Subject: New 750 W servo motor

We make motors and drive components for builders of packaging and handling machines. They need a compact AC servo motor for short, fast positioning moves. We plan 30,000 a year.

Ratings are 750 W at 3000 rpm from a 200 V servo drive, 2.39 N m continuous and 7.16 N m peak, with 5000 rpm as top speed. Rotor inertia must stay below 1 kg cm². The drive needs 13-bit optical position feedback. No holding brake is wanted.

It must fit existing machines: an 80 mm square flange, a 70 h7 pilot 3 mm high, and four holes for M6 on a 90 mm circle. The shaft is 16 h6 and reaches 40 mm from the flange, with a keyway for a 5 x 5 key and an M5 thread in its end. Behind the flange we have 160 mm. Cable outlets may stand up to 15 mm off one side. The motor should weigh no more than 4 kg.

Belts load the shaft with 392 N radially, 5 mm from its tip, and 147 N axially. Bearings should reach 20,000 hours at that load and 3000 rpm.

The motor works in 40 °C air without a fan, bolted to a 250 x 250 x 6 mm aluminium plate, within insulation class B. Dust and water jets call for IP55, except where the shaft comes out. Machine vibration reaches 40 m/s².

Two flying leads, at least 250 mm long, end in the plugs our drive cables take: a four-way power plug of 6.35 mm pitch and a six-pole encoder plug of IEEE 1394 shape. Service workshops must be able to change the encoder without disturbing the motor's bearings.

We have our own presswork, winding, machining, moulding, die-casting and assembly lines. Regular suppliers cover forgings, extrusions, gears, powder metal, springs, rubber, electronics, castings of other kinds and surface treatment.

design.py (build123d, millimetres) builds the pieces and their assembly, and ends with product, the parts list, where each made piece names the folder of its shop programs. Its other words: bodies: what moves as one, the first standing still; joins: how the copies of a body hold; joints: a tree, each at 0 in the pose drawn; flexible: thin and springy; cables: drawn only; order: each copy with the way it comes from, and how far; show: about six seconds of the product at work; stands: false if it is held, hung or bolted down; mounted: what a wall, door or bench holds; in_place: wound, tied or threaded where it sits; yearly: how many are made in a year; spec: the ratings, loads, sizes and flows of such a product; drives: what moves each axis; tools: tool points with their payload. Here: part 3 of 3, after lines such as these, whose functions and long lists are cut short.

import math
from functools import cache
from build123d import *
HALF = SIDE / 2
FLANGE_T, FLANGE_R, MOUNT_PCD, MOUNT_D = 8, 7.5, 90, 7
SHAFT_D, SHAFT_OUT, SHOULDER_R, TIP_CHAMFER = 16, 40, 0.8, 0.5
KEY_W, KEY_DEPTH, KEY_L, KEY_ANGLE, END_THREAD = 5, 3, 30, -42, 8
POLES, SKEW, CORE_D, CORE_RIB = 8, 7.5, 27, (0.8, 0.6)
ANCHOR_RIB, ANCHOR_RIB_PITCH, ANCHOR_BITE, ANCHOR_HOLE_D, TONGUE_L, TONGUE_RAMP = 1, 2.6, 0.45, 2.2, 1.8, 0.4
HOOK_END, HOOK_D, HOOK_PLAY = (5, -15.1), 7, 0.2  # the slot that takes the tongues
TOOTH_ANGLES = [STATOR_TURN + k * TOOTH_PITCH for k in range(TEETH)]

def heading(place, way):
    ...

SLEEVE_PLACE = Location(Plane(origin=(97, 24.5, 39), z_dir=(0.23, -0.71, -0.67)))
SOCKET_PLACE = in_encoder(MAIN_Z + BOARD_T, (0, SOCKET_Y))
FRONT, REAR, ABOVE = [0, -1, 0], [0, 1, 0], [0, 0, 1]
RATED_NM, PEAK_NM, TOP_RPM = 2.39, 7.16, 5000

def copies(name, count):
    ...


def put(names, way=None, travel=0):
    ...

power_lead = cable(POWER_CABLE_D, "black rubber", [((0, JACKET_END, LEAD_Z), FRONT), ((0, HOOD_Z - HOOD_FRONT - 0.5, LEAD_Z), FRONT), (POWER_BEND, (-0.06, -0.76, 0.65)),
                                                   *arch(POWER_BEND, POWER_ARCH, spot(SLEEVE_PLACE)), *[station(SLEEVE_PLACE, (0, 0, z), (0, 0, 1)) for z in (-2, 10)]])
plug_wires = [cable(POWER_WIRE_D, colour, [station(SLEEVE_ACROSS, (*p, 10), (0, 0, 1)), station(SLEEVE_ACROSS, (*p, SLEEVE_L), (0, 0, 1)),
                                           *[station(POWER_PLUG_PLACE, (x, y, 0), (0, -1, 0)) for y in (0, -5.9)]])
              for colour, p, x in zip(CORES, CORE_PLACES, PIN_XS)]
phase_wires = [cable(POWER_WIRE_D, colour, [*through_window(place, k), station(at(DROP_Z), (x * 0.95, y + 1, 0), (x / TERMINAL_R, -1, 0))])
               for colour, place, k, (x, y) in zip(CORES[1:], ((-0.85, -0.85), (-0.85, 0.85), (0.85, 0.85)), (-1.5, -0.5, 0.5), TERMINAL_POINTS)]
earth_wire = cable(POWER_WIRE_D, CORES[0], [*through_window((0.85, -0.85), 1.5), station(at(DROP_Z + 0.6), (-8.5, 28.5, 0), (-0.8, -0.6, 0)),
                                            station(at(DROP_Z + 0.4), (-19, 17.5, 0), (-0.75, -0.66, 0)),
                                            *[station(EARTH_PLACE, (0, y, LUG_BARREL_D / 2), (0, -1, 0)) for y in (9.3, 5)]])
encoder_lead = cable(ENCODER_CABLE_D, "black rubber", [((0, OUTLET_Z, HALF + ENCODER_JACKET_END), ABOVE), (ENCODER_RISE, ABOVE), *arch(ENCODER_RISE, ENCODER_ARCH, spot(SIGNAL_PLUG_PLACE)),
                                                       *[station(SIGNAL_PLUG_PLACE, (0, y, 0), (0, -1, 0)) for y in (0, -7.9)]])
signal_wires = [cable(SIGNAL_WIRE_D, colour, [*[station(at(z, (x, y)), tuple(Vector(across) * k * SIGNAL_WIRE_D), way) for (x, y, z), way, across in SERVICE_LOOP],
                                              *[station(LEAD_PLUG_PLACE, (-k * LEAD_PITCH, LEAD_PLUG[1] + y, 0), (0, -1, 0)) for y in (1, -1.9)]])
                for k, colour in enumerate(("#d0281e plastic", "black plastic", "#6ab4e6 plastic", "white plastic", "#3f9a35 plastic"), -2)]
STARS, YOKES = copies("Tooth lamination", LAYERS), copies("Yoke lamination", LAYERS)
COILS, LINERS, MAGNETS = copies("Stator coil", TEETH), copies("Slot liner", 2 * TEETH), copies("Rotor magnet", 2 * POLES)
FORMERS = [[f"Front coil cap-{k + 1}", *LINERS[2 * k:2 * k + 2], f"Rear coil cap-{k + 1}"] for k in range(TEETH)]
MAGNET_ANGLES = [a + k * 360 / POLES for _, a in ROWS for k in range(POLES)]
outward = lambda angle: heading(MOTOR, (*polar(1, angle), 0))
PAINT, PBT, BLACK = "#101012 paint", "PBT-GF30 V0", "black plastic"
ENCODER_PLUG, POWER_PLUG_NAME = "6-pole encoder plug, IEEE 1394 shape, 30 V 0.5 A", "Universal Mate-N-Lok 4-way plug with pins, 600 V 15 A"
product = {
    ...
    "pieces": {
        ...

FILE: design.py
        "Shrink sleeve": {"bought": "heat-shrink sleeve 9 / 3", "material": "polyolefin", "finish": "black rubber", "grams": 0.3},
        "Encoder plug": {"bought": ENCODER_PLUG, "material": "PBT-GF30", "finish": "#a4aeb0 plastic", "grams": 7},
        "Encoder plug shell": {"bought": ENCODER_PLUG, "material": "steel", "finish": "nickel", "grams": 1},
        "Encoder plug insert": {"bought": ENCODER_PLUG, "material": "PBT-GF30", "finish": BLACK, "grams": 1},
        "Encoder plug contact": {"bought": ENCODER_PLUG, "material": "phosphor bronze", "finish": "gold", "grams": 0.02},
        # Screws from outside are set with a sealing thread locker. Flange sealant fills the play of both spigots and runs on round the rim of the earth pocket,
        # and the rest of the joint faces stays bare; neither is a piece
        "Retainer screw": {"bought": "ISO7045 M3x18", "finish": "blackened steel"},
        "Cover screw": {"bought": "ISO7045 M3x30", "finish": "blackened steel"},
        "Housing screw": {"bought": "ISO7045 M3x6"},
        "Flexure screw": {"bought": "ISO7045 M3x6"},
        "Encoder shaft screw": {"bought": "ISO4762 M3x20"},
        "Anchor screw": {"bought": "ISO7045 M2x8"},
        "Earth screw": {"bought": "ISO7045 M3x6"},
        "Board screw": {"bought": "ISO7045 M2x14"},
        "Detector screw": {"bought": "ISO7045 M2x4"},
        "Hood screw": {"bought": "ISO7045 M2x10", "finish": "blackened steel"},
        "Outlet screw": {"bought": "ISO7045 M2.5x10", "finish": "blackened steel"},
    },
    "bodies": {
        "stator": ["Front bracket-1"],
        "rotor": ["Shaft-1", *copies("Rotor core", 2), *MAGNETS, "Magnet band-1", *copies("Balance ring", 2), "Front bearing inner-1", "Rear bearing inner-1",
                  "Circlip-1", "Encoder pin-1", "Encoder shaft-1", "Encoder shaft screw-1", "Encoder circlip-1", *copies("Encoder bearing inner", 2), "Code disc-1"],
    },
    "joins": [
        # The laminations carry bonding varnish. The warm yoke slides over the wound teeth, the hot frame is shrunk over it, and the stator is potted on a mandrel that centres its bore.
        # The resin bonds teeth to yoke in every layer, and coils to teeth; listed are the end layers and the coils
        *[[a, b, "glue"] for stack in (STARS, YOKES) for a, b in zip(stack, stack[1:])],
        [STARS[0], YOKES[0], "glue"], [STARS[-1], YOKES[-1], "glue"],
        *[[yoke, "Frame-1", "press"] for yoke in YOKES],
        *[[coil_name, name, "glue"] for coil_name, former in zip(COILS, FORMERS) for name in former],
        *[["Stator potting-1", name, "glue"] for name in ["Frame-1", *COILS]],
        *[[name, "Ring board-1", "solder"] for name in COILS + copies("Phase terminal", 3)],
        *[[name, "Shaft-1", "press"] for name in [*copies("Rotor core", 2), *copies("Balance ring", 2), "Front bearing inner-1", "Rear bearing inner-1", "Encoder pin-1"]],
        ["Circlip-1", "Shaft-1", "snap"], ["Encoder circlip-1", "Encoder shaft-1", "snap"],
        *[[name, f"Rotor core-{k // POLES + 1}", "glue"] for k, name in enumerate(MAGNETS)],
        *[["Magnet band-1", name, "glue"] for name in MAGNETS],
        # The wave washer holds the encoder's rear bearing against the housing's lip and the shaft's shoulder, which set the disc's gap
        *[[f"Encoder bearing inner-{k}", "Encoder shaft-1", "press"] for k in (1, 2)], ["Encoder bearing outer-1", "Encoder housing-1", "glue"],
        # The mask is bonded against its register; the disc is turned in its own bearings, centred on its tracks within 0.005, and bonded
        ["Code disc-1", "Encoder shaft-1", "glue"], ["Fixed mask-1", "Encoder housing-1", "glue"],
        ["Photodetector-1", "Detector board-1", "solder"], ["Board header-1", "Detector board-1", "solder"],
        *[[name, "Main board-1", "solder"] for name in ("Board socket-1", "Emitter-1", "Lead socket-1")],
        ["Lead plug-1", "Lead socket-1", "snap"], ["Label-1", "Frame-1", "glue"],
    ],
    "joints": [{"name": "shaft", "type": "hinge", "on": "stator", "moves": "rotor", "at": [0, 0, HALF], "axis": FRONT}],
    # 0.58 N m/A and 0.67 ohm a phase; at the rated load the winding rises 55 K on a 250 x 250 x 6 plate, and class B allows 80.
    "drives": [{"joint": "shaft", "by": [COILS[0], MAGNETS[0]], "rated": RATED_NM, "peak": PEAK_NM, "speed": 6 * TOP_RPM, "brake": False}],
    "tools": [{"on": "Shaft-1", "at": [0, -SHAFT_OUT, HALF], "payload_kg": 40}],
    # Power: three phases of 200 V from the servo drive, 4.4 A rated and 13.4 A peak, on pins 1 U, 2 V and 3 W of the white plug,
    #   through the power lead to the ring board's posts; four coils in series in each phase, joined in star.
    #   The sequence U, V, W turns the shaft anticlockwise, seen from the load.
    # Earth: pin 4, to a screw of its own in the frame. The tie screws clamp both brackets to the frame's bare ends, and a serrated washer bonds the cover.
    # Encoder: 5 V, 0.15 A from the drive on pins 1 and 2 of the grey plug, and an RS-485 pair on pins 5 and 6, through the encoder lead
    #   to the main board's socket. The main board feeds the detector board through the header, and the detector regulates the emitter.
    #   The board counts in hardware, and stores the angle between the disc's zero and the magnets.
    #   The lead's screen runs from the plug's shell to the crimp flange, and by its drain wire to pin 5 of the socket, a board screw and the housing.
    # There is no brake, fan or fuse: the drive limits the current. The stop circuit is the drive's too: its contactor cuts the phases, and it brakes by shorting them.
    "cables": [power_lead, *plug_wires, *phase_wires, earth_wire, encoder_lead, *signal_wires],
    "order": [
        put(STARS[0]), *[put(name, REAR, 2) for name in STARS[1:]],
        *[step for k, angle in enumerate(TOOTH_ANGLES) for step in (
            {"group": f"pole {k + 1}", "steps": [put(FORMERS[k][0]), put(FORMERS[k][1], outward(angle + 90), 5), put(FORMERS[k][2], outward(angle - 90), 5),
                                                 put(FORMERS[k][3], REAR, 5), {"put": [COILS[k]], "in_place": "wound"}]},
            put(f"@pole {k + 1}", outward(angle), 16))],
        {"group": "yoke", "steps": [put(YOKES[0]), *[put(name, REAR, 2) for name in YOKES[1:]]]}, put("@yoke", FRONT, 72),
        {"group": "ring board", "steps": [put("Ring board-1"), put(copies("Phase terminal", 3), REAR, 5)]}, put("@ring board", REAR, 8),
        put("Frame-1", FRONT, 90), {"put": ["Stator potting-1"], "in_place": "poured"},
        # The power lead is clamped, soldered and earthed on the stator alone, before the rotor goes in
        put("Power bush-1", ABOVE, 10), put("Lead anchor-1", ABOVE, 12), put(copies("Anchor screw", 2), ABOVE, 15),
        *[put(name, REAR, 15) for name in ("Earth washer-1", "Earth lug-1", "Earth screw-1")],
        {"group": "rotor", "steps": [
            put("Shaft-1"), put("Encoder pin-1", outward(KEY_ANGLE), 12), *[put(name, REAR, 90) for name in ("Balance ring-1", "Rotor core-1", "Rotor core-2", "Balance ring-2")],
            *[put(name, outward(angle), 5) for name, angle in zip(MAGNETS, MAGNET_ANGLES)], {"put": ["Magnet band-1"], "in_place": "wound"},
            put(["Front bearing inner-1", "Front bearing outer-1"], FRONT, 60), put("Circlip-1", FRONT, 45), put(["Rear bearing inner-1", "Rear bearing outer-1"], REAR, 28),
            put("Front bracket-1", FRONT, 60), put("Bearing retainer-1", REAR, 110), put(copies("Retainer screw", 3), FRONT, 25)]},
        put("@rotor", FRONT, 115),
        {"group": "rear end", "steps": [put("Rear bracket-1"), put("Wave washer-1", FRONT, 15)]}, put("@rear end", REAR, 28), put(copies("Tie screw", 4), REAR, 105),
        {"put": ["Power hood-1"], "path": [[0, -TONGUE_L - HOOK_PLAY, 0], [0, 0, 12]]}, put(copies("Hood screw", 2), ABOVE, 15),
        {"group": "detector", "steps": [put("Detector board-1"), put("Photodetector-1", REAR, 3), put("Board header-1", REAR, 5)]},
        {"group": "main board", "steps": [put("Main board-1"), put("Emitter-1", FRONT, 6), put("Board socket-1", FRONT, 4), put("Lead socket-1", REAR, 3)]},
        # The detector's screws stay in reach from the front, so it is trimmed on its live signals before the flexure goes on
        {"group": "encoder", "steps": [
            put("Encoder housing-1"), put(["Encoder bearing inner-1", "Encoder bearing outer-1"], FRONT, 14), put("Encoder shaft-1", REAR, 20), put("Encoder wave washer-1", FRONT, 14),
            put(["Encoder bearing inner-2", "Encoder bearing outer-2"], FRONT, 12), put("Encoder circlip-1", FRONT, 8),
            put("Fixed mask-1", REAR, 3), put("Code disc-1", REAR, 12), put("@detector", FRONT, 15), put(copies("Detector screw", 2), FRONT, 15),
            put("Dust ring-1", REAR, 15), put("@main board", REAR, 10), put(copies("Board screw", 4), REAR, 18),
            put("Encoder flexure-1", FRONT, 12), put(copies("Flexure screw", 2), FRONT, 15)]},
        # With the flat on its neck in line with the keyway, the encoder slides on to the tail and its pin
        put("@encoder", REAR, 16), put("Encoder shaft screw-1", REAR, 25), put(copies("Housing screw", 2), REAR, 25), put("Lead plug-1", heading(SOCKET_PLACE, (0, 1, 0)), 20),
        {"group": "cover", "steps": [put("Encoder cover-1"), put("Crimp flange-1", ABOVE, 8), put("Encoder bush-1", ABOVE, 5), put("Encoder outlet-1", ABOVE, 12),
                                     put(copies("Outlet washer", 2), ABOVE, 10), put(copies("Outlet screw", 2), ABOVE, 15)]},
        put("Cover gasket-1", REAR, 35), put("@cover", REAR, 35), put("Earth washer-2", REAR, 10), put(copies("Cover screw", 4), REAR, 40),
        put("Label-1", ABOVE, 5), put("Shrink sleeve-1", heading(SLEEVE_PLACE, (0, 0, 1)), 18),
        put(["Power plug-1", *copies("Power pin", 4)], ABOVE, 20),
        put(["Encoder plug-1", "Encoder plug shell-1", "Encoder plug insert-1", *copies("Encoder plug contact", 6)], ABOVE, 20),
    ],
    "show": [{"move": {"shaft": 90}, "seconds": 0.8}, {"move": {"shaft": 270}, "seconds": 1}, {"move": {"shaft": 990}, "seconds": 2, "steady": True},
             {"move": {"shaft": 0}, "seconds": 2.2}],
    "spec": {
        # The volts are the drive's output, not the mains
        "grams": 3400, "volts": 200, "watts": 750, "ip": 55,
        "mates": [["Front bracket-1", f"PCD {MOUNT_PCD}"], ["Shaft-1", "M5"]],
        "loads": [{"on": "Shaft-1", "newtons": 392, "way": [0, 0, -1], "at": [0, 5 - SHAFT_OUT, HALF]},
                  {"on": "Shaft-1", "newtons": 147, "way": REAR, "at": [0, -SHAFT_OUT, HALF]},
                  {"joint": "shaft", "newton_metres": PEAK_NM}],
    },
    "stands": False,
    "mounted": ["Front bracket-1"],
}
